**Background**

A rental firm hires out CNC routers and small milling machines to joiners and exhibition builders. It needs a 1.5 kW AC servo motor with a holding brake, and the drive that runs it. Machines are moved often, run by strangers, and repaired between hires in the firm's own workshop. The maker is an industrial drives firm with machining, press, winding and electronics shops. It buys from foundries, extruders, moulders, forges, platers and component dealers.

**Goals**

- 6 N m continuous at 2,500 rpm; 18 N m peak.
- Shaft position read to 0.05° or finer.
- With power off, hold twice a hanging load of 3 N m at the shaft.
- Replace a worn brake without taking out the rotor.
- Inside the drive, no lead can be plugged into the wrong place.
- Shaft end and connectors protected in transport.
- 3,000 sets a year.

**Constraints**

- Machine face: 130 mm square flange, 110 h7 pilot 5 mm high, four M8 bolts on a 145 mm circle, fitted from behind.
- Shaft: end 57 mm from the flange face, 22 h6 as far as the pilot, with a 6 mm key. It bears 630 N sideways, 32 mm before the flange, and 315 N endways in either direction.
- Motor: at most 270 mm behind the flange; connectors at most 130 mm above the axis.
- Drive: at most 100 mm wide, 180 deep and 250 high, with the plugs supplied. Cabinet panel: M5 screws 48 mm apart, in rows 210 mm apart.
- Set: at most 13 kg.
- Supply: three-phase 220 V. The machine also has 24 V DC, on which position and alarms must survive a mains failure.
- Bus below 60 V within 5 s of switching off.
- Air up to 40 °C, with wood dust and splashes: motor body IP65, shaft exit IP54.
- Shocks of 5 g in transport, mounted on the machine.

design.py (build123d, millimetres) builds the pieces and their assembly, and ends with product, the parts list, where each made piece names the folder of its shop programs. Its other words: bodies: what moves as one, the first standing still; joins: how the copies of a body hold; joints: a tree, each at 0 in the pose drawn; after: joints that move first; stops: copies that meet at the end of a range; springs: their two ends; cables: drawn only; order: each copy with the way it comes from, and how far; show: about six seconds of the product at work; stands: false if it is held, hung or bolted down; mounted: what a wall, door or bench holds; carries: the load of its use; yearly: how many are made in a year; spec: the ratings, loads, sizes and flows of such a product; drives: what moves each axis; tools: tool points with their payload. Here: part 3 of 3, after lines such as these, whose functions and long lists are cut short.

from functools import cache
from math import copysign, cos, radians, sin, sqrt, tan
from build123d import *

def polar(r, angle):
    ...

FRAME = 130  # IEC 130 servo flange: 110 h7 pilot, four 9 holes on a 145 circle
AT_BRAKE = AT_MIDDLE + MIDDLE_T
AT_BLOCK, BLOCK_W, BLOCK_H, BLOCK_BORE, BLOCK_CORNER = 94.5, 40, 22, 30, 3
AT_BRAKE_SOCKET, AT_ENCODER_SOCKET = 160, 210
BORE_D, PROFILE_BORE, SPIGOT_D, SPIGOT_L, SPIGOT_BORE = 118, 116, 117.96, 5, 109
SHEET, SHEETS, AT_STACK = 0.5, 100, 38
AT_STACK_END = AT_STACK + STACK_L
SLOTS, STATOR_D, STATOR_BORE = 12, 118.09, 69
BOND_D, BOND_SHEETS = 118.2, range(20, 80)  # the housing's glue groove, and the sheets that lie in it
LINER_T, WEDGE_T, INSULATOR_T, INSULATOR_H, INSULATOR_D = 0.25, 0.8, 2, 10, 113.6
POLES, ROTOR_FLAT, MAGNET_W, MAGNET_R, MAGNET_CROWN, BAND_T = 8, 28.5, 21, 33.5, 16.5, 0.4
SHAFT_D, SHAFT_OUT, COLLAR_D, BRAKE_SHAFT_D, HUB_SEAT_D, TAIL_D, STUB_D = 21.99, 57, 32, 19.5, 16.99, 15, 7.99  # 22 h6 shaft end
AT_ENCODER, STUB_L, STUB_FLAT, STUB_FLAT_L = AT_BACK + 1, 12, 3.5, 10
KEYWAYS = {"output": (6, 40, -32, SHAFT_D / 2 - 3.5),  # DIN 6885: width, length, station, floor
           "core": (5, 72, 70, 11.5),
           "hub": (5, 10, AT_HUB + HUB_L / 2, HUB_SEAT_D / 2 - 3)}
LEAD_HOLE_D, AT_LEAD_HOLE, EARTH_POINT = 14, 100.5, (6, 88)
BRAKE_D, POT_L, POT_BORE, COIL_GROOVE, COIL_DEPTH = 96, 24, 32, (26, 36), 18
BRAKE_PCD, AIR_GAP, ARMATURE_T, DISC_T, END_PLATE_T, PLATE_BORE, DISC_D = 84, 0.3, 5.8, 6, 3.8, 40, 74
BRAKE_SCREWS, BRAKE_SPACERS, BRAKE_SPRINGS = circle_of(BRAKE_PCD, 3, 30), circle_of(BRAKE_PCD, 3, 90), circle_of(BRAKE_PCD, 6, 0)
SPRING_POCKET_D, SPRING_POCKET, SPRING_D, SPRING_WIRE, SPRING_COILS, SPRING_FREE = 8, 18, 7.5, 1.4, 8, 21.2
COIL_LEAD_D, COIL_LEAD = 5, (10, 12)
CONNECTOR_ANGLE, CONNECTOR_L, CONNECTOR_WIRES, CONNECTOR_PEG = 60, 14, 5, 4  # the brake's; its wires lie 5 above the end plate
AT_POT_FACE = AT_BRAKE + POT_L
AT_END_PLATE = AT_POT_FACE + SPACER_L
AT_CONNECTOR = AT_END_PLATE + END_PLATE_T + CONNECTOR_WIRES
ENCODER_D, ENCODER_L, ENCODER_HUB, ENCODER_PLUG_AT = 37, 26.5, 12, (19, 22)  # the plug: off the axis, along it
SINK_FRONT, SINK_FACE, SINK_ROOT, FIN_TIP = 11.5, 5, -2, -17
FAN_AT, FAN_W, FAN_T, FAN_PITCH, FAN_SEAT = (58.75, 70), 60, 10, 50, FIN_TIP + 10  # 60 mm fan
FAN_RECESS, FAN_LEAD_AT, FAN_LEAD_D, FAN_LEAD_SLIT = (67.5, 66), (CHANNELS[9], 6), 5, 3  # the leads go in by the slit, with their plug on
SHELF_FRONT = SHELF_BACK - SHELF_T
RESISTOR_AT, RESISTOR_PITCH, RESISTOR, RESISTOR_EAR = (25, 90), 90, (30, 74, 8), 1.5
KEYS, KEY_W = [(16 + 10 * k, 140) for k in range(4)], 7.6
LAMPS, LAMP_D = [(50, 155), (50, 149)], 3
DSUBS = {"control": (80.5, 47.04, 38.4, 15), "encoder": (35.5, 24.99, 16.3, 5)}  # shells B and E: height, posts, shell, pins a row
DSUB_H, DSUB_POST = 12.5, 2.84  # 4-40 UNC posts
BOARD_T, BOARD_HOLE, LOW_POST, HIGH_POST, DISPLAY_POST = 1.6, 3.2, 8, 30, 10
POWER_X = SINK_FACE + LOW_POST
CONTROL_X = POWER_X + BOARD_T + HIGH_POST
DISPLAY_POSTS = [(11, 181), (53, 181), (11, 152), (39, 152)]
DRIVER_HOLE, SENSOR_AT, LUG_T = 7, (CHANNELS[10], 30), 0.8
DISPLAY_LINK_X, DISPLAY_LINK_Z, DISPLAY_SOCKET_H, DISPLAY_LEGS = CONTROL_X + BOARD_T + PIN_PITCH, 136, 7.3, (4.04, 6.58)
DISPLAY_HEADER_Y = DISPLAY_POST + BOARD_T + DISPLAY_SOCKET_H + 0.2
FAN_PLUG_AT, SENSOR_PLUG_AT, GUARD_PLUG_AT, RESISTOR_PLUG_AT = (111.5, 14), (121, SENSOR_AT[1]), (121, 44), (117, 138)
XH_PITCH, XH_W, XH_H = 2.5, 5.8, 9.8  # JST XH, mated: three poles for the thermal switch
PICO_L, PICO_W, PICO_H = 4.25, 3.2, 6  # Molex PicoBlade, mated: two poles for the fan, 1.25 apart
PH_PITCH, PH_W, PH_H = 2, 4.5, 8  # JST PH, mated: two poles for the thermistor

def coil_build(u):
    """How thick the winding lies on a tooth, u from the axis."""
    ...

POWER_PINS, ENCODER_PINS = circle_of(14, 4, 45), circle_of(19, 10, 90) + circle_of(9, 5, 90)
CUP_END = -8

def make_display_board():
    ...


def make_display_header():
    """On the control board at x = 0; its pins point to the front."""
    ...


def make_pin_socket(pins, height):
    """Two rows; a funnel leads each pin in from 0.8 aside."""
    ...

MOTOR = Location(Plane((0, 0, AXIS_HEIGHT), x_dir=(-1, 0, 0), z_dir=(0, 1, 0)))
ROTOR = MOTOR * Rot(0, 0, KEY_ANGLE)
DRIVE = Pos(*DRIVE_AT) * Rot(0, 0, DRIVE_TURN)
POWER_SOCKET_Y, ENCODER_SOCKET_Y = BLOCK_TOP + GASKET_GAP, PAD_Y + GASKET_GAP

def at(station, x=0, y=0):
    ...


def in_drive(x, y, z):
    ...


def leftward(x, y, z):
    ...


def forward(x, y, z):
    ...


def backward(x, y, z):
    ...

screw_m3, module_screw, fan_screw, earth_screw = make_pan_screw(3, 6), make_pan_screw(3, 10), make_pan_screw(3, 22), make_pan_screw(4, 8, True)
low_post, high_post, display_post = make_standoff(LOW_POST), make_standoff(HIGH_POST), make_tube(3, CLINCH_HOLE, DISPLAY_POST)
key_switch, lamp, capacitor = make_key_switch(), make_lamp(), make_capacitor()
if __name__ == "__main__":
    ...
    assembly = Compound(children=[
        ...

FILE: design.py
        in_drive(CONTROL_X + BOARD_T, DISPLAY_HEADER_Y, DISPLAY_LINK_Z) * make_display_header(),  # Display header-1
        backward(DISPLAY_LINK_X, DISPLAY_POST + BOARD_T, DISPLAY_LINK_Z) * make_pin_socket(3, DISPLAY_SOCKET_H),  # Display socket-1
        *[backward(x, 0, z) * display_post for x, z in DISPLAY_POSTS],  # Display standoff
        forward(0, DISPLAY_POST + BOARD_T, 0) * make_display_board(),  # Display board-1
        *[backward(x, DISPLAY_POST + BOARD_T, z) * screw_m3 for x, z in DISPLAY_POSTS],  # Display screw
        *[forward(x, DISPLAY_POST, z) * key_switch for x, z in KEYS[:3]],  # Arrow key
        forward(KEYS[3][0], DISPLAY_POST, KEYS[3][1]) * key_switch,  # Enter key-1
        *[forward(x, DISPLAY_POST, z) * lamp for x, z in LAMPS],  # Lamp
    ])


# ================================================================ product
def made(name, material, finish, **more):
    return name, {"folder": name.lower().replace(" ", "_"), "material": material, "finish": finish, **more}


def bought(name, what, finish=None, material=None, grams=None, **more):
    given = {"finish": finish, "material": material, "grams": grams}
    return name, {"bought": what, **{key: value for key, value in given.items() if value}, **more}


def thread(male, d, pitch, z0, z1, x=0, y=0):
    return {"male": male, "d": d, "pitch": pitch, "from": [x, y, z0], "to": [x, y, z1]}


def post_threads(length, d=3, pitch=0.5):
    return [thread(True, d, pitch, 0, -6), thread(False, d, pitch, length, length - min(7, length - 1))]


def dsub_threads(which):
    return [thread(False, DSUB_POST, 0.635, 0, -6, 0, s * DSUBS[which][1] / 2) for s in (-1, 1)]


def copies(name, count):
    return [f"{name}-{k + 1}" for k in range(count)]


def point(place):
    return [round(v, 3) for v in place.position]


def way(frame, x, y, z):
    return [round(v, 5) for v in (frame * Pos(x, y, z)).position - frame.position]


def put(names, direction=None, travel=40, **more):
    return {"put": [names] if isinstance(names, str) else names, **({"from": direction, "travel": travel} if direction else {}), **more}


def cable(d, finish, frame, *stops):
    """A lead on the fixed body through (x, y, z, direction) stops."""
    return {"d": d, "finish": finish, "through": [["frame", point(frame * Pos(*s[:3])), way(frame, *s[3])] for s in stops]}


def coil_end(tooth, r, side):
    """Where a wire leaves a coil's rear head."""
    x, y = polar(r, 360 * tooth / SLOTS + side * 3)
    return x, y, AT_STACK_END + INSULATOR_T + coil_build(r)


def coil_link(a, b, r, station):
    """An insulated link from one coil to another, laid behind the winding heads."""
    turns = [360 * a / SLOTS + 15 + (360 * (b - a) / SLOTS - 30) * k / 2 for k in range(3 if b - a > 1 else 1)]
    over = [(*polar(r, t), station, (*polar(1, t + 90), 0)) for t in turns]
    return cable(1.4, "amber plastic", MOTOR, (*coil_end(a, r, 1), (*polar(0.7, 360 * a / SLOTS + 90), 0.7)), *over, (*coil_end(b, r, -1), (*polar(0.7, 360 * b / SLOTS + 90), -0.7)))


def round_stop(r, angle, station, heading):
    """A stop on a circle about the shaft; heading is measured from straight outward."""
    return *polar(r, angle), station, (*polar(1, angle + heading), 0)


def phase_lead(tooth, side, station, through, cup, finish):
    """Laid in a bight behind the winding, so that the socket can be lifted out to solder it."""
    start = 360 * tooth / SLOTS - 3
    bight = [round_stop(r, start + side * on, station, side * heading) for r, on, heading in ((40, 14, 90), (39.5, 32, 90), (46.5, 42, 0), (53.5, 33, -90))]
    (x, z), (u, v) = through, POWER_PINS[cup]
    return cable(2.2, finish, MOTOR, (*coil_end(tooth, 44, -1), (0, 0, 1)), *bight, round_stop(51.5, 90 + 14 * side, station - 1, -90 * side),
                 *[(x, y, AT_LEAD_HOLE + z, (0, 1, 0)) for y in (BORE_D / 2, FRAME / 2 + 1.5)], (u, CUP_Y, AT_BLOCK + v, (0, 1, 0)))


def coil_lead(s, finish):
    """One of the brake coil's two, s = -1 or 1: along the pot's rim and over the end plate to the connector."""
    x, z = COIL_LEAD[0] + s, AT_BRAKE + COIL_LEAD[1]
    return cable(1.4, finish, MOTOR, (x, COIL_GROOVE[1] - 1, z, (0, 1, 0)), (x, 46.5, z, (0, 1, 0)), (x + 6, 52, z + 4 - s, (0.8, -0.2, 0.6)),
                 (*polar(52.5, 34 - s), AT_END_PLATE, (0, 0, 1)), round_stop(47.5, 42 - s, AT_CONNECTOR - 0.5, 150), connector_stop(-1, -s))


def brake_pigtail(s, finish):
    """Soldered to the socket on the bench. It turns with the socket as that is screwed in, and is plugged afterwards from the open rear."""
    return cable(1.4, finish, MOTOR, (2 * s, FRAME / 2 - 9, AT_BRAKE_SOCKET, (0, -1, 0)), (2 * s, 51, AT_CONNECTOR - 2.5, (0, -0.2, 1)),
                 *[round_stop(r + s, angle, AT_CONNECTOR + 3.5, heading) for r, angle, heading in ((46, 102, 100), (37, 135, 180), (30, 112, -90))],
                 (2, 42 + s, AT_CONNECTOR + 1.5, (0.9, 0.4, -0.2)), connector_stop(1, s))


def connector_stop(end, s):
    """Where a wire enters the brake connector."""
    (x, y), (u, v) = polar(BRAKE_PCD / 2 + 1.25 * s, CONNECTOR_ANGLE), polar(1, CONNECTOR_ANGLE + 90)
    return x + end * u * CONNECTOR_L / 2, y + end * v * CONNECTOR_L / 2, AT_CONNECTOR, (-end * u, -end * v, 0)


AHEAD, BEHIND, ABOVE = [0, -1, 0], [0, 1, 0], [0, 0, 1]
RIGHT, LEFT, OUT, BACK = way(DRIVE, 1, 0, 0), way(DRIVE, -1, 0, 0), way(DRIVE, 0, -1, 0), way(DRIVE, 0, 1, 0)
STATOR_SHEETS, ROTOR_SHEETS = copies("Stator lamination", SHEETS), copies("Rotor lamination", SHEETS)
COILS, LINERS, WEDGES, MAGNETS = copies("Stator coil", SLOTS), copies("Slot liner", SLOTS), copies("Slot wedge", SLOTS), copies("Rotor magnet", POLES)
ON_POWER_TOP = [*copies("Bus capacitor", 3), "Link header-1", "Fan connector-1", "Thermistor connector-1", "Thermal switch connector-1", "Resistor connector-1"]
ON_POWER_BACK = ["Power module-1", "Rectifier-1", "Earth bush-1"]
ON_CONTROL = ["Control D-sub-1", "Encoder D-sub-1", "Link socket-1"]
POWER_PINS_IN, SERIAL_PINS_IN = copies("Power pin", 10), copies("Serial pin", 3)
ON_DISPLAY = [*copies("Arrow key", 3), "Enter key-1", *copies("Lamp", 2)]
BLACK, CASE_BLACK, WHITE, GREEN = "#17181a paint", "#2a2827 paint", "#e4e1da plastic", "#46a866 plastic"
ENCODER = "incremental encoder 2500 lines with UVW, 5 V, 37 x 26.5, blind hollow shaft 8, spring tether"
FAN, CAP = "fan 60 x 60 x 10, 12 V 1.5 W", "dust cap with tether and flange gasket for a YD28 socket"
MAINS_PLUG, MOTOR_PLUG = (f"screw terminal plug 7.62, {poles} poles, 400 V 20 A, screw flanges" for poles in (6, 4))
SERIAL_PLUG, PASTE = "screw terminal plug 3.81, 3 poles", "silicone thermal compound 2.5 W/mK, spread 0.1 thick"
CUP_Y, PLUG_TOP, RESISTOR_Y = POWER_SOCKET_Y + CUP_END, POWER_X + BOARD_T + XH_H, SHELF_FRONT - RESISTOR[2] / 2

product = {
    "name": "AC servo motor, 1.5 kW, 130 frame, with holding brake and drive",
    "yearly": 3000,
    "pieces": dict([
        made("Front flange", "aluminium A356", "aluminium", inside=BLACK),  # black wherever it stays as cast, its sides too
        made("Stator housing", "aluminium 6063-T6", BLACK),
        made("Middle shield", "aluminium A356", BLACK),
        made("Brake housing", "aluminium 6063-T6", BLACK),
        made("Rear shield", "aluminium A356", BLACK),
        made("Encoder cover", "aluminium A380", BLACK),
        made("Cover gasket", "rubber NBR", "black rubber"),
        made("Socket block", "aluminium 6063-T6", BLACK),
        made("Stator lamination", "electrical steel M400-50A", "steel"),
        made("Rotor lamination", "electrical steel M400-50A", "steel"),
        made("End insulator", "PBT-GF30 V0", "#e8e2cf plastic"),
        made("Shaft", "steel C45", "steel"),
        made("Balance ring", "aluminium 6061-T6", "aluminium"),
        made("Shaft sleeve", "LDPE", "#dde1e6 plastic", flexible=True),
        made("Brake pot", "mild steel S235", "zinc steel"),
        made("Brake armature", "mild steel S235", "blackened steel"),
        made("Brake end plate", "mild steel S235", "blackened steel"),
        made("Brake spacer", "free-cutting steel 11SMnPb30", "blackened steel"),
        made("Brake spring", "spring steel", "steel"),
        made("Brake hub", "steel C45", "blackened steel"),
        made("Label", "PET", "#e6e9ee plastic"),
        made("Brake label", "PET", "#e6e9ee plastic"),
        made("Heat sink", "aluminium 6063-T6", "aluminium"),
        made("Drive cover", "steel DC01", CASE_BLACK),
        made("Rear plate", "steel DC01", CASE_BLACK),
        made("Overlay", "PET", "#2d2a29 plastic"),
        made("Display filter", "PET", "#33201a plastic"),
        made("Power board", "FR4", "#17613a plastic"),
        made("Control board", "FR4", "#17613a plastic"),
        made("Display board", "FR4", "#17613a plastic"),
        bought("O-ring", "ORING 115x1.5", material="rubber NBR"),
        bought("Flange screw", "ISO4762 M5x20", "zinc steel"),
        bought("Shield screw", "ISO7380 M5x16"),
        bought("Tie screw", "ISO4762 M5x65"),
        bought("Cover screw", "ISO4762 M4x12"),
        bought("Encoder screw", "ISO4762 M4x12"),
        bought("Brake screw", "ISO4762 M5x30"),
        bought("End plate screw", "ISO4762 M4x25"),
        bought("Slot liner", "creased slot liner, aramid-polyester 0.25, 54 long", "#efe6c8 plastic", "PET", 0.9, flexible=True),
        bought("Slot wedge", "slot wedge strip, glass-epoxy 0.8 x 9, 54 long", "#b9b36a plastic", "FR4", 0.6),
        bought("Stator coil", "enamelled copper wire 2 x 0.8, class F, 40 turns", "copper", "copper", 55),
        bought("Rotor magnet", "NdFeB N42SH loaf magnet 21 x 5 x 50, crown R16.5", "nickel", "NdFeB", 30),
        bought("Magnet band", "glass fibre banding tape with epoxy, wound 0.4 thick", "#c9c48a plastic", "glass fibre", 8),
        bought("Output key", "parallel key DIN 6885 A 6 x 6 x 40", "steel", "steel C45", 11),
        bought("Hub key", "parallel key DIN 6885 A 5 x 5 x 10", "steel", "steel C45", 2),
        bought("Shaft seal", "rotary shaft seal DIN 3760 AS 25 x 40 x 7", "black rubber", "rubber NBR", 9),
        bought("Front bearing outer", "BEARING 6205", grams=90),
        bought("Front bearing inner", "BEARING 6205", grams=38),
        bought("Rear bearing outer", "BEARING 6204", grams=75),
        bought("Rear bearing inner", "BEARING 6204", grams=31),
        bought("Bore circlip", "circlip DIN 472 52 x 2", "blackened steel", "spring steel", 8, flexible=True),
        bought("Bearing circlip", "circlip DIN 471 25 x 1.2", "blackened steel", "spring steel", 2, flexible=True),
        bought("Hub circlip", "circlip DIN 471 17 x 1", "blackened steel", "spring steel", 1, flexible=True),
        # Four waves give 65 N/mm; squeezed by 1.8 they preload both bearings with 120 N, at 1,060 MPa.
        bought("Wave spring", "wave spring 46.6 x 39.8 x 0.46 for a 6204, 4 waves, 3.8 free, 120 N", "blackened steel", "spring steel", 1.7, flexible=True),
        bought("Brake coil", "potted brake coil 24 V 18 W, 52 x 72 x 17.5", "copper", "copper", 175),
        bought("Friction disc", "brake friction disc 74 x 6, square drive 30", "#6b5a45 plastic", "bakelite", 42),
        bought("Encoder body", ENCODER, "#303236 plastic", "aluminium", 38),
        bought("Encoder hub", ENCODER, "steel", "stainless steel 303", 12),
        bought("Encoder plug", "crimp plug of the encoder's harness, 15 poles, keyed", WHITE, "PA6 V0", 1),
        bought("Brake connector", "wire-to-wire connector, 2 poles, 3 A, keyed, with a barbed peg", WHITE, "PA6 V0", 1.2),
        bought("Block gasket", "flange gasket for a YD28 socket", "black rubber", "rubber NBR", 1),
        bought("Socket gasket", CAP, "black rubber", "rubber NBR", 1),
        bought("Dust cap", CAP, "#2a2d31 plastic", "rubber NBR", 8),
        bought("Power socket", "flange socket YD28, 4 pins, 500 V 25 A", BLACK, "zinc", 55),
        bought("Encoder socket", "flange socket YD28, 15 pins, 5 A", BLACK, "zinc", 55),
        bought("Block screw", "pan head screw M3 x 32 with captive washers", "zinc steel", "steel", 2.2, threads=[thread(True, 3, 0.5, 0, -30.8)]),
        bought("Socket screw", "pan head screw M3 x 10 with captive washers", "zinc steel", "steel", 1, threads=[thread(True, 3, 0.5, 0, -8.8)]),
        bought("Earth lug", "ring terminal M4, 1.5 mm2", "tin", "copper", 0.6),
        bought("Brake socket", "round socket XS12, 2 pins, 5 A, M12 x 1, with sealing ring", "nickel", "brass", 9, threads=[thread(True, 12, 1, 0, -7), thread(True, 12, 1, 3, 11)]),
        bought("Brake plug", "round cable plug XS12, 2 pins, 5 A", "nickel", "brass", 16, threads=[thread(False, 12, 1, 3, 11)]),
        *[bought(name, "ISO7045 M3x6", "zinc steel") for name in ("Resistor screw", "Thermistor screw", "Power board screw", "Control board screw", "Display screw")],

        bought("Tether screw", "ISO7045 M3x5", "zinc steel"),
        bought("Top screw", "ISO7045 M3x6", "blackened steel"),
        bought("Side screw", "ISO7045 M3x5", "blackened steel"),
        bought("Module screw", "ISO7045 M3x10"),
        bought("Fan screw", "ISO7045 M3x22", "zinc steel"),
        *[bought(name, "pan head earth screw M4 x 8 with captive plain and spring washers", "nickel", "steel", 2, threads=[thread(True, 4, 0.7, 0, -6.4)]) for name in ("Earth screw", "Motor earth screw")],
        bought("Earth bush screw", "pan head earth screw M4 x 20 with captive plain and spring washers", "nickel", "steel", 3, threads=[thread(True, 4, 0.7, 0, -18.4)]),
        bought("Earth bush", "solder-in spacer 8 x 8, bore 4.3, tinned", "tin", "brass", 2.6),
        bought("Clinch nut", "CLINCH M3"),
        bought("Rear plate stud", "STUD M3x10"),
        bought("Rear plate nut", "ISO4032 M3"),
        bought("Display standoff", "STANDOFF M3x10"),
        bought("Low standoff", "hexagon standoff M3 x 8, male-female", "brass", "brass", 1.5, threads=post_threads(LOW_POST)),
        bought("High standoff", "hexagon standoff M3 x 30, male-female", "brass", "brass", 6, threads=post_threads(HIGH_POST)),
        bought("Jack post", "D-sub jack post 4-40 UNC", "nickel", "brass", 0.8, threads=post_threads(4.8, DSUB_POST, 0.635)),
        bought("Fan frame", FAN, "black plastic", "PBT-GF30", 17),
        bought("Fan impeller", FAN, "black plastic", "PBT-GF30", 10),
        bought("Fan guard", "wire finger guard for a 60 fan", "chrome", "steel", 9),
        bought("Fan grommet", "slit sleeve grommet 2.6 x 7 for a 5 hole", "black rubber", "rubber NBR", 0.2),
        bought("Motor grommet", "sleeve grommet 10 x 7 for a 14 hole", "black rubber", "silicone", 0.8),
        bought("Braking resistor", "flat aluminium-clad braking resistor 50 ohm 60 W, with a 150 C thermal switch insulated for 4 kV", "aluminium", "aluminium", 55),
        bought("Sink thermistor", "NTC thermistor 10k in an M3 ring lug", "tin", "copper", 0.8),
        *[bought(f"{name} paste", PASTE, "#e8e8e4 plastic", "silicone", grams) for name, grams in (("Module", 0.25), ("Rectifier", 0.2), ("Resistor", 0.7))],
        bought("Power module", "IGBT power module STGIPS30C60, 600 V 30 A", "black plastic", "bakelite", 13),
        bought("Rectifier", "three-phase bridge rectifier GUO40-08NO1, 800 V 40 A", "black plastic", "bakelite", 9),
        bought("Bus capacitor", "snap-in electrolytic capacitor 470 uF 450 V, 105 C, 30 x 40", "#1c2440 plastic", "aluminium", 42),
        bought("Mains header", "terminal header 7.62, 6 poles, 400 V 20 A, screw flanges", WHITE, "PA6 V0", 6),
        bought("Mains plug", MAINS_PLUG, WHITE, "PA6 V0", 12.6),
        bought("Mains plug screw", MAINS_PLUG, "zinc steel", "steel", 0.4),
        bought("Motor header", "terminal header 7.62, 4 poles, 400 V 20 A, screw flanges", WHITE, "PA6 V0", 4),
        bought("Motor plug", MOTOR_PLUG, WHITE, "PA6 V0", 8.4),
        bought("Motor plug screw", MOTOR_PLUG, "zinc steel", "steel", 0.4),
        bought("Serial header", "terminal header 3.81, 3 poles", GREEN, "PA6 V0", 1),
        bought("Serial plug", SERIAL_PLUG, GREEN, "PA6 V0", 2.1),
        bought("Serial plug screw", SERIAL_PLUG, "zinc steel", "steel", 0.13),
        bought("Power pin", "contact pin 1.3 of a 7.62 terminal header, tinned", "tin", "brass", 0.17),
        bought("Serial pin", "contact pin 1.1 of a 3.81 terminal header, tinned", "tin", "brass", 0.1),
        bought("Control D-sub", "D-sub socket HD44, right angle", "nickel", "steel", 16, threads=dsub_threads("control")),
        bought("Encoder D-sub", "D-sub socket HD15, right angle", "nickel", "steel", 8, threads=dsub_threads("encoder")),
        bought("Control D-sub cap", "push-on rubber dust cap for a D-sub socket, shell size B", "#2a2d31 plastic", "rubber NBR", 2.1),
        bought("Encoder D-sub cap", "push-on rubber dust cap for a D-sub socket, shell size E", "#2a2d31 plastic", "rubber NBR", 0.9),
        bought("Link header", "stacking pin header 2 x 13, 2.54, 27.5 high", "black plastic", "PA6 V0", 5),
        bought("Link socket", "socket header 2 x 13, 2.54", "black plastic", "PA6 V0", 3),
        bought("Display header", "pin header 2 x 3, 2.54, right angle", "black plastic", "PA6 V0", 0.5),
        bought("Display socket", "socket header 2 x 3, 2.54, surface mount", "black plastic", "PA6 V0", 0.5),
        bought("Fan connector", "Molex PicoBlade connector, 2 poles at 1.25, header and plug", WHITE, "PA6 V0", 0.1),
        bought("Thermistor connector", "JST PH connector, 2 poles, header and plug", WHITE, "PA6 V0", 0.3),
        bought("Thermal switch connector", "JST XH connector, 3 poles, header and plug", WHITE, "PA6 V0", 0.7),
        bought("Resistor connector", "JST VH connector, 2 poles at 7.92, 10 A, header and plug", WHITE, "PA6 V0", 1.5),
        bought("Arrow key", "tactile switch 6 x 6 with square cap, red", "#a8442c plastic", "PA6", 0.6),
        bought("Enter key", "tactile switch 6 x 6 with square cap, green", "#3fae2a plastic", "PA6", 0.6),
        bought("Lamp", "indicator LED 3 mm on a spacer, 2 V 5 mA", "#8a8078 plastic", "PC", 0.3),
    ]),
    "bodies": {
        "frame": ["Stator housing-1"],
        # The disc also floats along its hub by half the air gap, and the sleeve is pulled off before use
        "rotor": ["Shaft-1", *ROTOR_SHEETS, *MAGNETS, *copies("Balance ring", 2), "Magnet band-1", "Output key-1", "Shaft sleeve-1", "Front bearing inner-1",
                  "Rear bearing inner-1", "Bearing circlip-1", "Brake hub-1", "Hub key-1", "Hub circlip-1", "Friction disc-1", "Encoder hub-1", "Encoder screw-1"],
        "armature": ["Brake armature-1"],
        "fan": ["Fan impeller-1"],
    },
    # Every screw of the motor that has no spring washer goes in with medium threadlocker, the encoder's too
    "joins": [
        # Each stack is clamped in a jig and baked to one pack by the laminations' own varnish; the winding is dipped and baked.
        *[[a, b, "glue"] for stack in (STATOR_SHEETS, ROTOR_SHEETS) for a, b in zip(stack, stack[1:])],
        # The stack goes into the housing at 150 C, on heat-curing epoxy. Its ends are shrunk and centre it; that grip is gone at 87 C,
        # but the bond in the groove, 11,000 mm2, is not: 18 N m shear it with 0.03 MPa, and a housing at 130 C pulls it with 4 MPa.
        *[[name, "Stator housing-1", "glue" if k in BOND_SHEETS else "press"] for k, name in enumerate(STATOR_SHEETS)],
        ["Motor grommet-1", "Stator housing-1", "press"],
        *[[sheet, "Shaft-1", "press"] for sheet in ROTOR_SHEETS],
        ["End insulator-1", STATOR_SHEETS[0], "glue"], ["End insulator-2", STATOR_SHEETS[-1], "glue"],
        *[[name, STATOR_SHEETS[0], "glue"] for name in LINERS],
        *[[wedge, liner, "glue"] for wedge, liner in zip(WEDGES, LINERS)],
        *[[name, "End insulator-1", "glue"] for name in COILS],
        *[[name, ROTOR_SHEETS[0], "glue"] for name in MAGNETS],
        *[["Magnet band-1", name, "glue"] for name in MAGNETS],
        ["Balance ring-1", ROTOR_SHEETS[0], "glue"], ["Balance ring-2", ROTOR_SHEETS[-1], "glue"],
        *[[name, "Shaft-1", "press"] for name in (*copies("Balance ring", 2), "Front bearing inner-1", "Rear bearing inner-1", "Output key-1", "Hub key-1", "Shaft sleeve-1")],
        ["Front bearing outer-1", "Front flange-1", "glue"],  # retaining compound, against its shoulder: the locating bearing has no end float
        ["Brake connector-1", "Brake end plate-1", "snap"], ["Encoder plug-1", "Encoder body-1", "press"],
        ["Shaft seal-1", "Front flange-1", "press"], ["Fan grommet-1", "Heat sink-1", "press"],
        ["Brake coil-1", "Brake pot-1", "glue"],  # its resin also fills the hole round the leads
        ["Dust cap-1", "Power socket-1", "press"], ["Dust cap-2", "Encoder socket-1", "press"],
        *[[f"{name} D-sub cap-1", f"{name} D-sub-1", "press"] for name in ("Control", "Encoder")],
        ["Label-1", "Stator housing-1", "glue"], ["Label-2", "Stator housing-1", "glue"], ["Brake label-1", "Brake housing-1", "glue"],
        ["Overlay-1", "Drive cover-1", "glue"], ["Display filter-1", "Drive cover-1", "glue"],
        # Clinched into the bare sheet, before its powder coat
        *[[name, "Rear plate-1", "press"] for name in copies("Clinch nut", 3) + copies("Rear plate stud", 4)],
        *[[name, "Drive cover-1", "press"] for name in copies("Display standoff", 4)],
        # The bus capacitors are bedded in silicone too, and of a wire connector only the header is soldered
        *[[name, "Power board-1", "solder"] for name in ON_POWER_TOP + ON_POWER_BACK + ["Mains header-1", "Motor header-1"] + POWER_PINS_IN],
        *[[name, "Control board-1", "solder"] for name in ON_CONTROL + ["Serial header-1", "Display header-1"] + SERIAL_PINS_IN],
        *[[name, "Display board-1", "solder"] for name in ON_DISPLAY + ["Display socket-1"]],
        # Plugs pull off: contact springs hold them, and the two large ones a captive screw in each flange
        *[[f"{name} plug-1", f"{name} header-1", "press"] for name in ("Mains", "Motor", "Serial")],
    ],
    "joints": [
        {"name": "brake", "type": "slide", "on": "frame", "moves": "armature", "at": point(at(AT_POT_FACE)), "axis": AHEAD, "range": [0, AIR_GAP]},
        {"name": "shaft", "type": "hinge", "on": "frame", "moves": "rotor", "at": point(at(0)), "axis": AHEAD, "after": {"brake": AIR_GAP}},
        {"name": "fan", "type": "hinge", "on": "frame", "moves": "fan", "at": point(leftward(FAN_SEAT, *FAN_AT)), "axis": LEFT},
    ],
    "stops": [{"joint": "brake", "at": 0, "between": ["Brake armature-1", "Friction disc-1"]},
              {"joint": "brake", "at": AIR_GAP, "between": ["Brake armature-1", "Brake pot-1"]}],
    # Six springs of 63 N on two faces at 31.5 mean radius hold 9 N m at a friction of 0.38: three times a hanging load of half the rated torque.
    "springs": [{"copy": f"Brake spring-{k + 1}", "from": ["frame", point(at(AT_POT_FACE - SPRING_POCKET, *p))], "to": ["armature", point(at(AT_POT_FACE + AIR_GAP, *p))]}
                for k, p in enumerate(BRAKE_SPRINGS)],
    # 160 turns a phase link 0.118 Wb and give 1.0 N m/A: 6 N m at 6 A and 2,500 rpm are 1.57 kW; 18 N m take 19 A.
    "drives": [{"joint": "shaft", "by": ["Stator coil-1", "Rotor magnet-1"], "rated": 6, "peak": 18, "speed": 15000, "brake": True}],
    "tools": [{"on": "Shaft-1", "at": point(at(KEYWAYS["output"][2])), "payload_kg": 64}],
    "carries": [{"on": ["Shaft-1"], "newtons": 630}],
    # Rails
    #   220 V three-phase, 8.5 A: mains plug L1 L2 L3, three 16 A fuses that break 10 kA, varistors, bridge, precharge relay -> 310 V bus, 1,410 uF;
    #     the relay at rest empties the bus through a PTC, to 60 V in 2.5 s; the bus's minus is on no terminal
    #   12 V, 0.85 A, isolated: supply module on the bus -> fan, isolators and, by the link header, the control board
    #   15 V, 66 mA on the bus's minus: isolating converter on the 12 V -> gate drives, precharge relay, current and bus amplifiers
    #   5 V, 0.6 A and 3.3 V, 0.2 A: control board -> encoder and display; processor
    #   24 V, 1 A: the machine's own supply -> brake; and by the control D-sub -> 5 V rail, which keeps position and alarm while the mains are off
    #   earth: the machine's -> earth screw on the sink -> cover and rear plate by screws and studs, motor plug PE by the earth bush -> lug on the motor's housing
    # Loads and inputs
    #   motor, 6 A, 19 A peak: power module -> motor plug U V W PE -> the machine's cable -> power socket -> 1.5 mm2 leads -> coils in star
    #   motor current and bus voltage: three shunts and a divider -> isolated amplifiers -> the processor's converters; they also feed its heat model of the winding
    #   brake: transistor output on the control D-sub -> the machine's relay -> brake plug and socket -> pigtail, connector, two leads -> brake coil
    #   encoder: plug and harness -> encoder socket -> the machine's cable -> encoder D-sub -> line receivers
    #   stop button: on the machine; it opens the enable input on the control D-sub, the brake relay and the mains contactor
    #   sink thermistor: leads to its connector on the power board -> processor, which trips at 85 C
    #   braking resistor: chopper, 2 A fuse, connector; its thermal switch opens the alarm output, and so the mains contactor, without the processor
    #   fan: leads to its connector on the power board; keys and display: header on the control board, which the cover plugs as it slides home
    "cables": [
        phase_lead(2, -1, 104.5, (2.4, -1), 3, "red plastic"), phase_lead(3, -1, 107, (0, 2.5), 0, "yellow plastic"), phase_lead(4, 1, 104.5, (-2.4, -1), 1, "blue plastic"),
        cable(2.2, "#7fae2a plastic", MOTOR, (EARTH_POINT[0] - 11, FRAME / 2 + 2, EARTH_POINT[1], (-1, 0, 0)),
              *[(x, y, AT_BLOCK + z, heading) for x, y, z, heading in ((-12, 69, 1, (0, 0.1, 1)), (0, 71, 12, (1, 0.1, 0)), (12, 72.5, 0, (0, 0.05, -1)), (3, 73, -11, (-1, 0, 0)))],
              (POWER_PINS[2][0], CUP_Y, AT_BLOCK + POWER_PINS[2][1], (0, 1, 0))),
        *[coil_link(first + 3 * k, first + 3 * k + 3, r, 100.5 + k % 2) for first, r in ((2, 41), (3, 44.5), (4, 48)) for k in range(3)],
        *[coil_link(k, k + 1, 50.5, 100) for k in (11, 12)],
        *[lead(s, finish) for lead in (coil_lead, brake_pigtail) for s, finish in ((-1, "red plastic"), (1, "black plastic"))],
        # The harness is soldered to its socket on the bench. Its loop round the encoder lets the cover be held 120 aside to plug it.
        cable(4.5, "grey plastic", MOTOR, (0, ENCODER_PLUG_AT[0] + 9, AT_ENCODER + ENCODER_PLUG_AT[1], (0.7, 0.7, 0)),
              *[round_stop(r, angle, AT_ENCODER + on, -90) for r, angle, on in ((37, 45, 22), (35, -10, 22), (35, -90, 23), (35, 190, 24))],
              (-15, 23, AT_ENCODER_SOCKET + 2, (0.85, 0.5, 0)), (0, ENCODER_SOCKET_Y + CUP_END, AT_ENCODER_SOCKET, (0, 1, 0))),
        *[cable(1, finish, DRIVE, (FAN_SEAT - 4 + s, FAN_AT[0] + FAN_W / 2, 50, (0, 0.6, -0.8)), (FAN_SEAT - 2 + s, FAN_LEAD_AT[0], 38, (0, 0, -1)),
                (FAN_SEAT - 2 + s, FAN_LEAD_AT[0], 14, (0, 0, -1)), *[(x, FAN_LEAD_AT[0], FAN_LEAD_AT[1] + s, (1, 0, 0)) for x in (SINK_ROOT, SINK_FACE + 1)],
                (14, FAN_LEAD_AT[0] + 7 + s, 4, (0.6, 0.8, 0)), (26, FAN_PLUG_AT[0] + s, 4, (1, 0, 0)), (31, FAN_PLUG_AT[0] + s, 9, (0, 0, 1)),
                (POWER_X + BOARD_T + PICO_H, FAN_PLUG_AT[0] + 0.9 * s, FAN_PLUG_AT[1], (-1, 0, 0)))
          for s, finish in ((-0.7, "red plastic"), (0.7, "black plastic"))],
        *[cable(2, "white plastic", DRIVE, (RESISTOR_AT[0] + 6 * s, RESISTOR_Y, RESISTOR_AT[1] + RESISTOR[1] / 2, (0, 0, 1)),
                (36.5 + s, 126, RESISTOR_PLUG_AT[1] + 1.5 + 3 * s, (0.1, -1, 0)), (POWER_X + BOARD_T + 13, RESISTOR_PLUG_AT[0], RESISTOR_PLUG_AT[1] + 3.96 * s, (-1, 0, 0)))
          for s in (-1, 1)],
        *[cable(1.1, "blue plastic", DRIVE, (RESISTOR_AT[0] + 6 + s, RESISTOR_Y, RESISTOR_AT[1] - RESISTOR[1] / 2, (0, 0, -1)),
                (30, 127, GUARD_PLUG_AT[1] + s, (0, -1, 0)), (PLUG_TOP, GUARD_PLUG_AT[0], GUARD_PLUG_AT[1] + copysign(XH_PITCH, s), (-1, 0, 0)))
          for s in (-1.25, 1.25)],
        *[cable(1.1, "black plastic", DRIVE, *[(x, y, SENSOR_AT[1] + s, heading) for x, y, heading in (
                    (SINK_FACE + 2, SENSOR_AT[0] + 11, (0, 1, 0)), (SINK_FACE + 2, 125, (0, 1, 0)), (POWER_X, 131, (1, 0, 0)), (PLUG_TOP, 131, (1, 0, 0)),
                    (PLUG_TOP + 5, 126, (0, -1, 0)), (POWER_X + BOARD_T + PH_H, SENSOR_PLUG_AT[0], (-1, 0, 0)))])
          for s in (-0.8, 0.8)],
    ],
    "order": [
        {"group": "stator", "steps": [
            put(STATOR_SHEETS[0]), *[put(name, BEHIND, 5) for name in STATOR_SHEETS[1:]],
            put(LINERS, BEHIND, 60), put("End insulator-1", AHEAD, 15), put("End insulator-2", BEHIND, 15),
            put(COILS, in_place="wound"), put(WEDGES, BEHIND, 70)]},
        {"group": "flange", "steps": [
            put("Front flange-1"), put(["Front bearing outer-1", "Front bearing inner-1"], BEHIND, 25), put("Bore circlip-1", BEHIND, 10), put("O-ring-1", BEHIND, 15)]},
        {"group": "core", "steps": [put(ROTOR_SHEETS[0]), *[put(name, BEHIND, 5) for name in ROTOR_SHEETS[1:]]]},
        {"group": "rotor", "steps": [
            put("Shaft-1"), put("Balance ring-1", BEHIND, 170), put("@core", BEHIND, 165), put("Balance ring-2", BEHIND, 115),
            *[put(name, way(ROTOR, *polar(1, 360 * k / POLES), 0), 10) for k, name in enumerate(MAGNETS)], put("Magnet band-1", in_place="wound"),
            put(["Rear bearing outer-1", "Rear bearing inner-1"], BEHIND, 100), put("Hub key-1", way(ROTOR, 1, 0, 0), 10),
            put("@flange", AHEAD, 90), put("Bearing circlip-1", AHEAD, 70), put("Shaft seal-1", AHEAD, 65)]},
        {"group": "middle", "steps": [put("Middle shield-1"), put("Wave spring-1", AHEAD, 20), put("O-ring-2", AHEAD, 15), put("O-ring-3", BEHIND, 10)]},
        # The brake is built, gapped and tried on the bench, with its disc centred on a gauge. Its coil is fed while the hub goes in.
        {"group": "brake", "steps": [
            put("Brake pot-1"), put("Brake coil-1", BEHIND, 20), put(copies("Brake spring", 6), BEHIND, 20), put(copies("Brake spacer", 3), BEHIND, 10),
            put("Brake armature-1", BEHIND, 15), put("Friction disc-1", BEHIND, 10), put("Brake end plate-1", BEHIND, 10), put(copies("End plate screw", 3), BEHIND, 30),
            put("Brake connector-1", BEHIND, 10)]},
        {"group": "cover", "steps": [put("Encoder cover-1"), put("Socket gasket-2", ABOVE, 10), put("Encoder socket-1", ABOVE, 25), put(copies("Socket screw", 4), ABOVE, 30)]},
        {"group": "rear", "steps": [put("Rear shield-1"), put("O-ring-4", AHEAD, 10)]},
        {"group": "back", "steps": [put("Rear plate-1"), put(copies("Clinch nut", 3), LEFT, 10), put(copies("Rear plate stud", 4), BACK, 12)]},
        # The headers are bought with their pins in them
        *[{"group": name.lower(), "steps": [put(f"{name} header-1"), put(pins, BACK, 12)]}
          for name, pins in (("Mains", POWER_PINS_IN[:6]), ("Motor", POWER_PINS_IN[6:]), ("Serial", SERIAL_PINS_IN))],
        {"group": "power", "steps": [
            put("Power board-1"), put(ON_POWER_TOP, RIGHT, 10), put(ON_POWER_BACK, LEFT, 10), put("@mains", LEFT, 10), put("@motor", LEFT, 10)]},
        {"group": "control", "steps": [put("Control board-1"), put(ON_CONTROL, LEFT, 10), put("@serial", RIGHT, 10), put("Display header-1", RIGHT, 10)]},
        {"group": "display", "steps": [put("Display board-1"), put(ON_DISPLAY, OUT, 10), put("Display socket-1", BACK, 10)]},
        {"group": "front", "steps": [
            put("Drive cover-1"), put(copies("Display standoff", 4), OUT, 12), put("Overlay-1", OUT, 5), put("Display filter-1", OUT, 5),
            put("@display", BACK, 150), put(copies("Display screw", 4), BACK, 150)]},
        put("Stator housing-1"), put("Motor grommet-1", ABOVE, 10), put("@stator", AHEAD, 90), put("@rotor", AHEAD, 190), put(copies("Flange screw", 4), AHEAD, 30),
        put("@middle", BEHIND, 100), put(copies("Shield screw", 4), BEHIND, 20),
        put("@brake", BEHIND, 80), put(copies("Brake screw", 3), BEHIND, 60), put("Brake hub-1", BEHIND, 55), put("Hub circlip-1", BEHIND, 40),
        put("Brake housing-1", BEHIND, 80), put("Brake socket-1", ABOVE, 15), put("@rear", BEHIND, 35), put(copies("Tie screw", 4), BEHIND, 75),
        # The flat sets the encoder to the poles within a few degrees. With direct current from U to V, its body is then turned in its slots until track U switches.
        put(["Encoder body-1", "Encoder hub-1"], BEHIND, 15), put("Encoder screw-1", BEHIND, 25), put(copies("Tether screw", 2), BEHIND, 35), put("Encoder plug-1", ABOVE, 10),
        put("Cover gasket-1", BEHIND, 30), put("@cover", BEHIND, 30), put(copies("Cover screw", 4), BEHIND, 60),
        put("Earth lug-1", ABOVE, 10), put("Motor earth screw-1", ABOVE, 10), put("Block gasket-1", ABOVE, 10), put("Socket block-1", ABOVE, 10),
        put("Socket gasket-1", ABOVE, 10), put("Power socket-1", ABOVE, 25), put(copies("Block screw", 4), ABOVE, 55), put(copies("Dust cap", 2), ABOVE, 30), put("Brake plug-1", ABOVE, 15),
        put("Output key-1", way(ROTOR, 1, 0, 0), 10), put("Shaft sleeve-1", AHEAD, 55),
        put(["Label-1", "Brake label-1"], ABOVE, 5), put("Label-2", [-1, 0, 0], 5),
        {"group": "drive", "steps": [
            put("Heat sink-1"), put("Fan grommet-1", RIGHT, 10), put(["Fan frame-1", "Fan impeller-1"], LEFT, 15), put("Fan guard-1", LEFT, 5), put(copies("Fan screw", 4), LEFT, 25),
            put("@back", BACK, 20), put(copies("Rear plate nut", 4), OUT, 10),
            put("Resistor paste-1", OUT, 5), put("Braking resistor-1", OUT, 10), put(copies("Resistor screw", 2), OUT, 15),
            put("Sink thermistor-1", RIGHT, 10), put("Thermistor screw-1", RIGHT, 10), put(copies("Low standoff", 7), RIGHT, 10), put(["Module paste-1", "Rectifier paste-1"], RIGHT, 5),
            put("@power", RIGHT, 70), put(copies("Module screw", 3), RIGHT, 60), put("Earth bush screw-1", RIGHT, 30),
            put(copies("High standoff", 5), RIGHT, 50), put(copies("Power board screw", 2), RIGHT, 50),
            put("@control", RIGHT, 35), put(copies("Control board screw", 5), RIGHT, 20),
            put("@front", OUT, 160), put(copies("Top screw", 2), ABOVE, 10), put(copies("Side screw", 3), RIGHT, 10), put(copies("Jack post", 4), OUT, 12),
            put(copies("Earth screw", 2), OUT, 20), put(["Control D-sub cap-1", "Encoder D-sub cap-1"], OUT, 15),
            *[put([f"{name} plug-1", *copies(f"{name} plug screw", poles)], OUT, 15) for name, poles in (("Mains", 6), ("Motor", 4), ("Serial", 3))]]},
        put("@drive", [1, 0, 0], 60),
    ],
    "show": [{"move": {"brake": AIR_GAP}, "seconds": 0.4},
             {"move": {"shaft": 720, "fan": 1440}, "seconds": 2.4},
             {"move": {"shaft": 540, "fan": 2160}, "seconds": 1},
             {"move": {"shaft": 0, "fan": 3600}, "seconds": 1.8},
             {"move": {"brake": 0}, "seconds": 0.4}],
    "mounted": ["Front flange-1", "Rear plate-1"],
    "stands": False,
    "spec": {
        "grams": 11300,
        "volts": 220, "watts": 1500,
        "mates": [["Front flange-1", "PCD 145"]],
        "loads": [{"on": "Shaft-1", "newtons": 315, "way": BEHIND, "at": point(at(-SHAFT_OUT))}, {"joint": "shaft", "newton_metres": 18}],
        "work": [{"drive": "brake", "by": "motor", "out": "brake", "travel": AIR_GAP, "rated": 600}],
    },
}
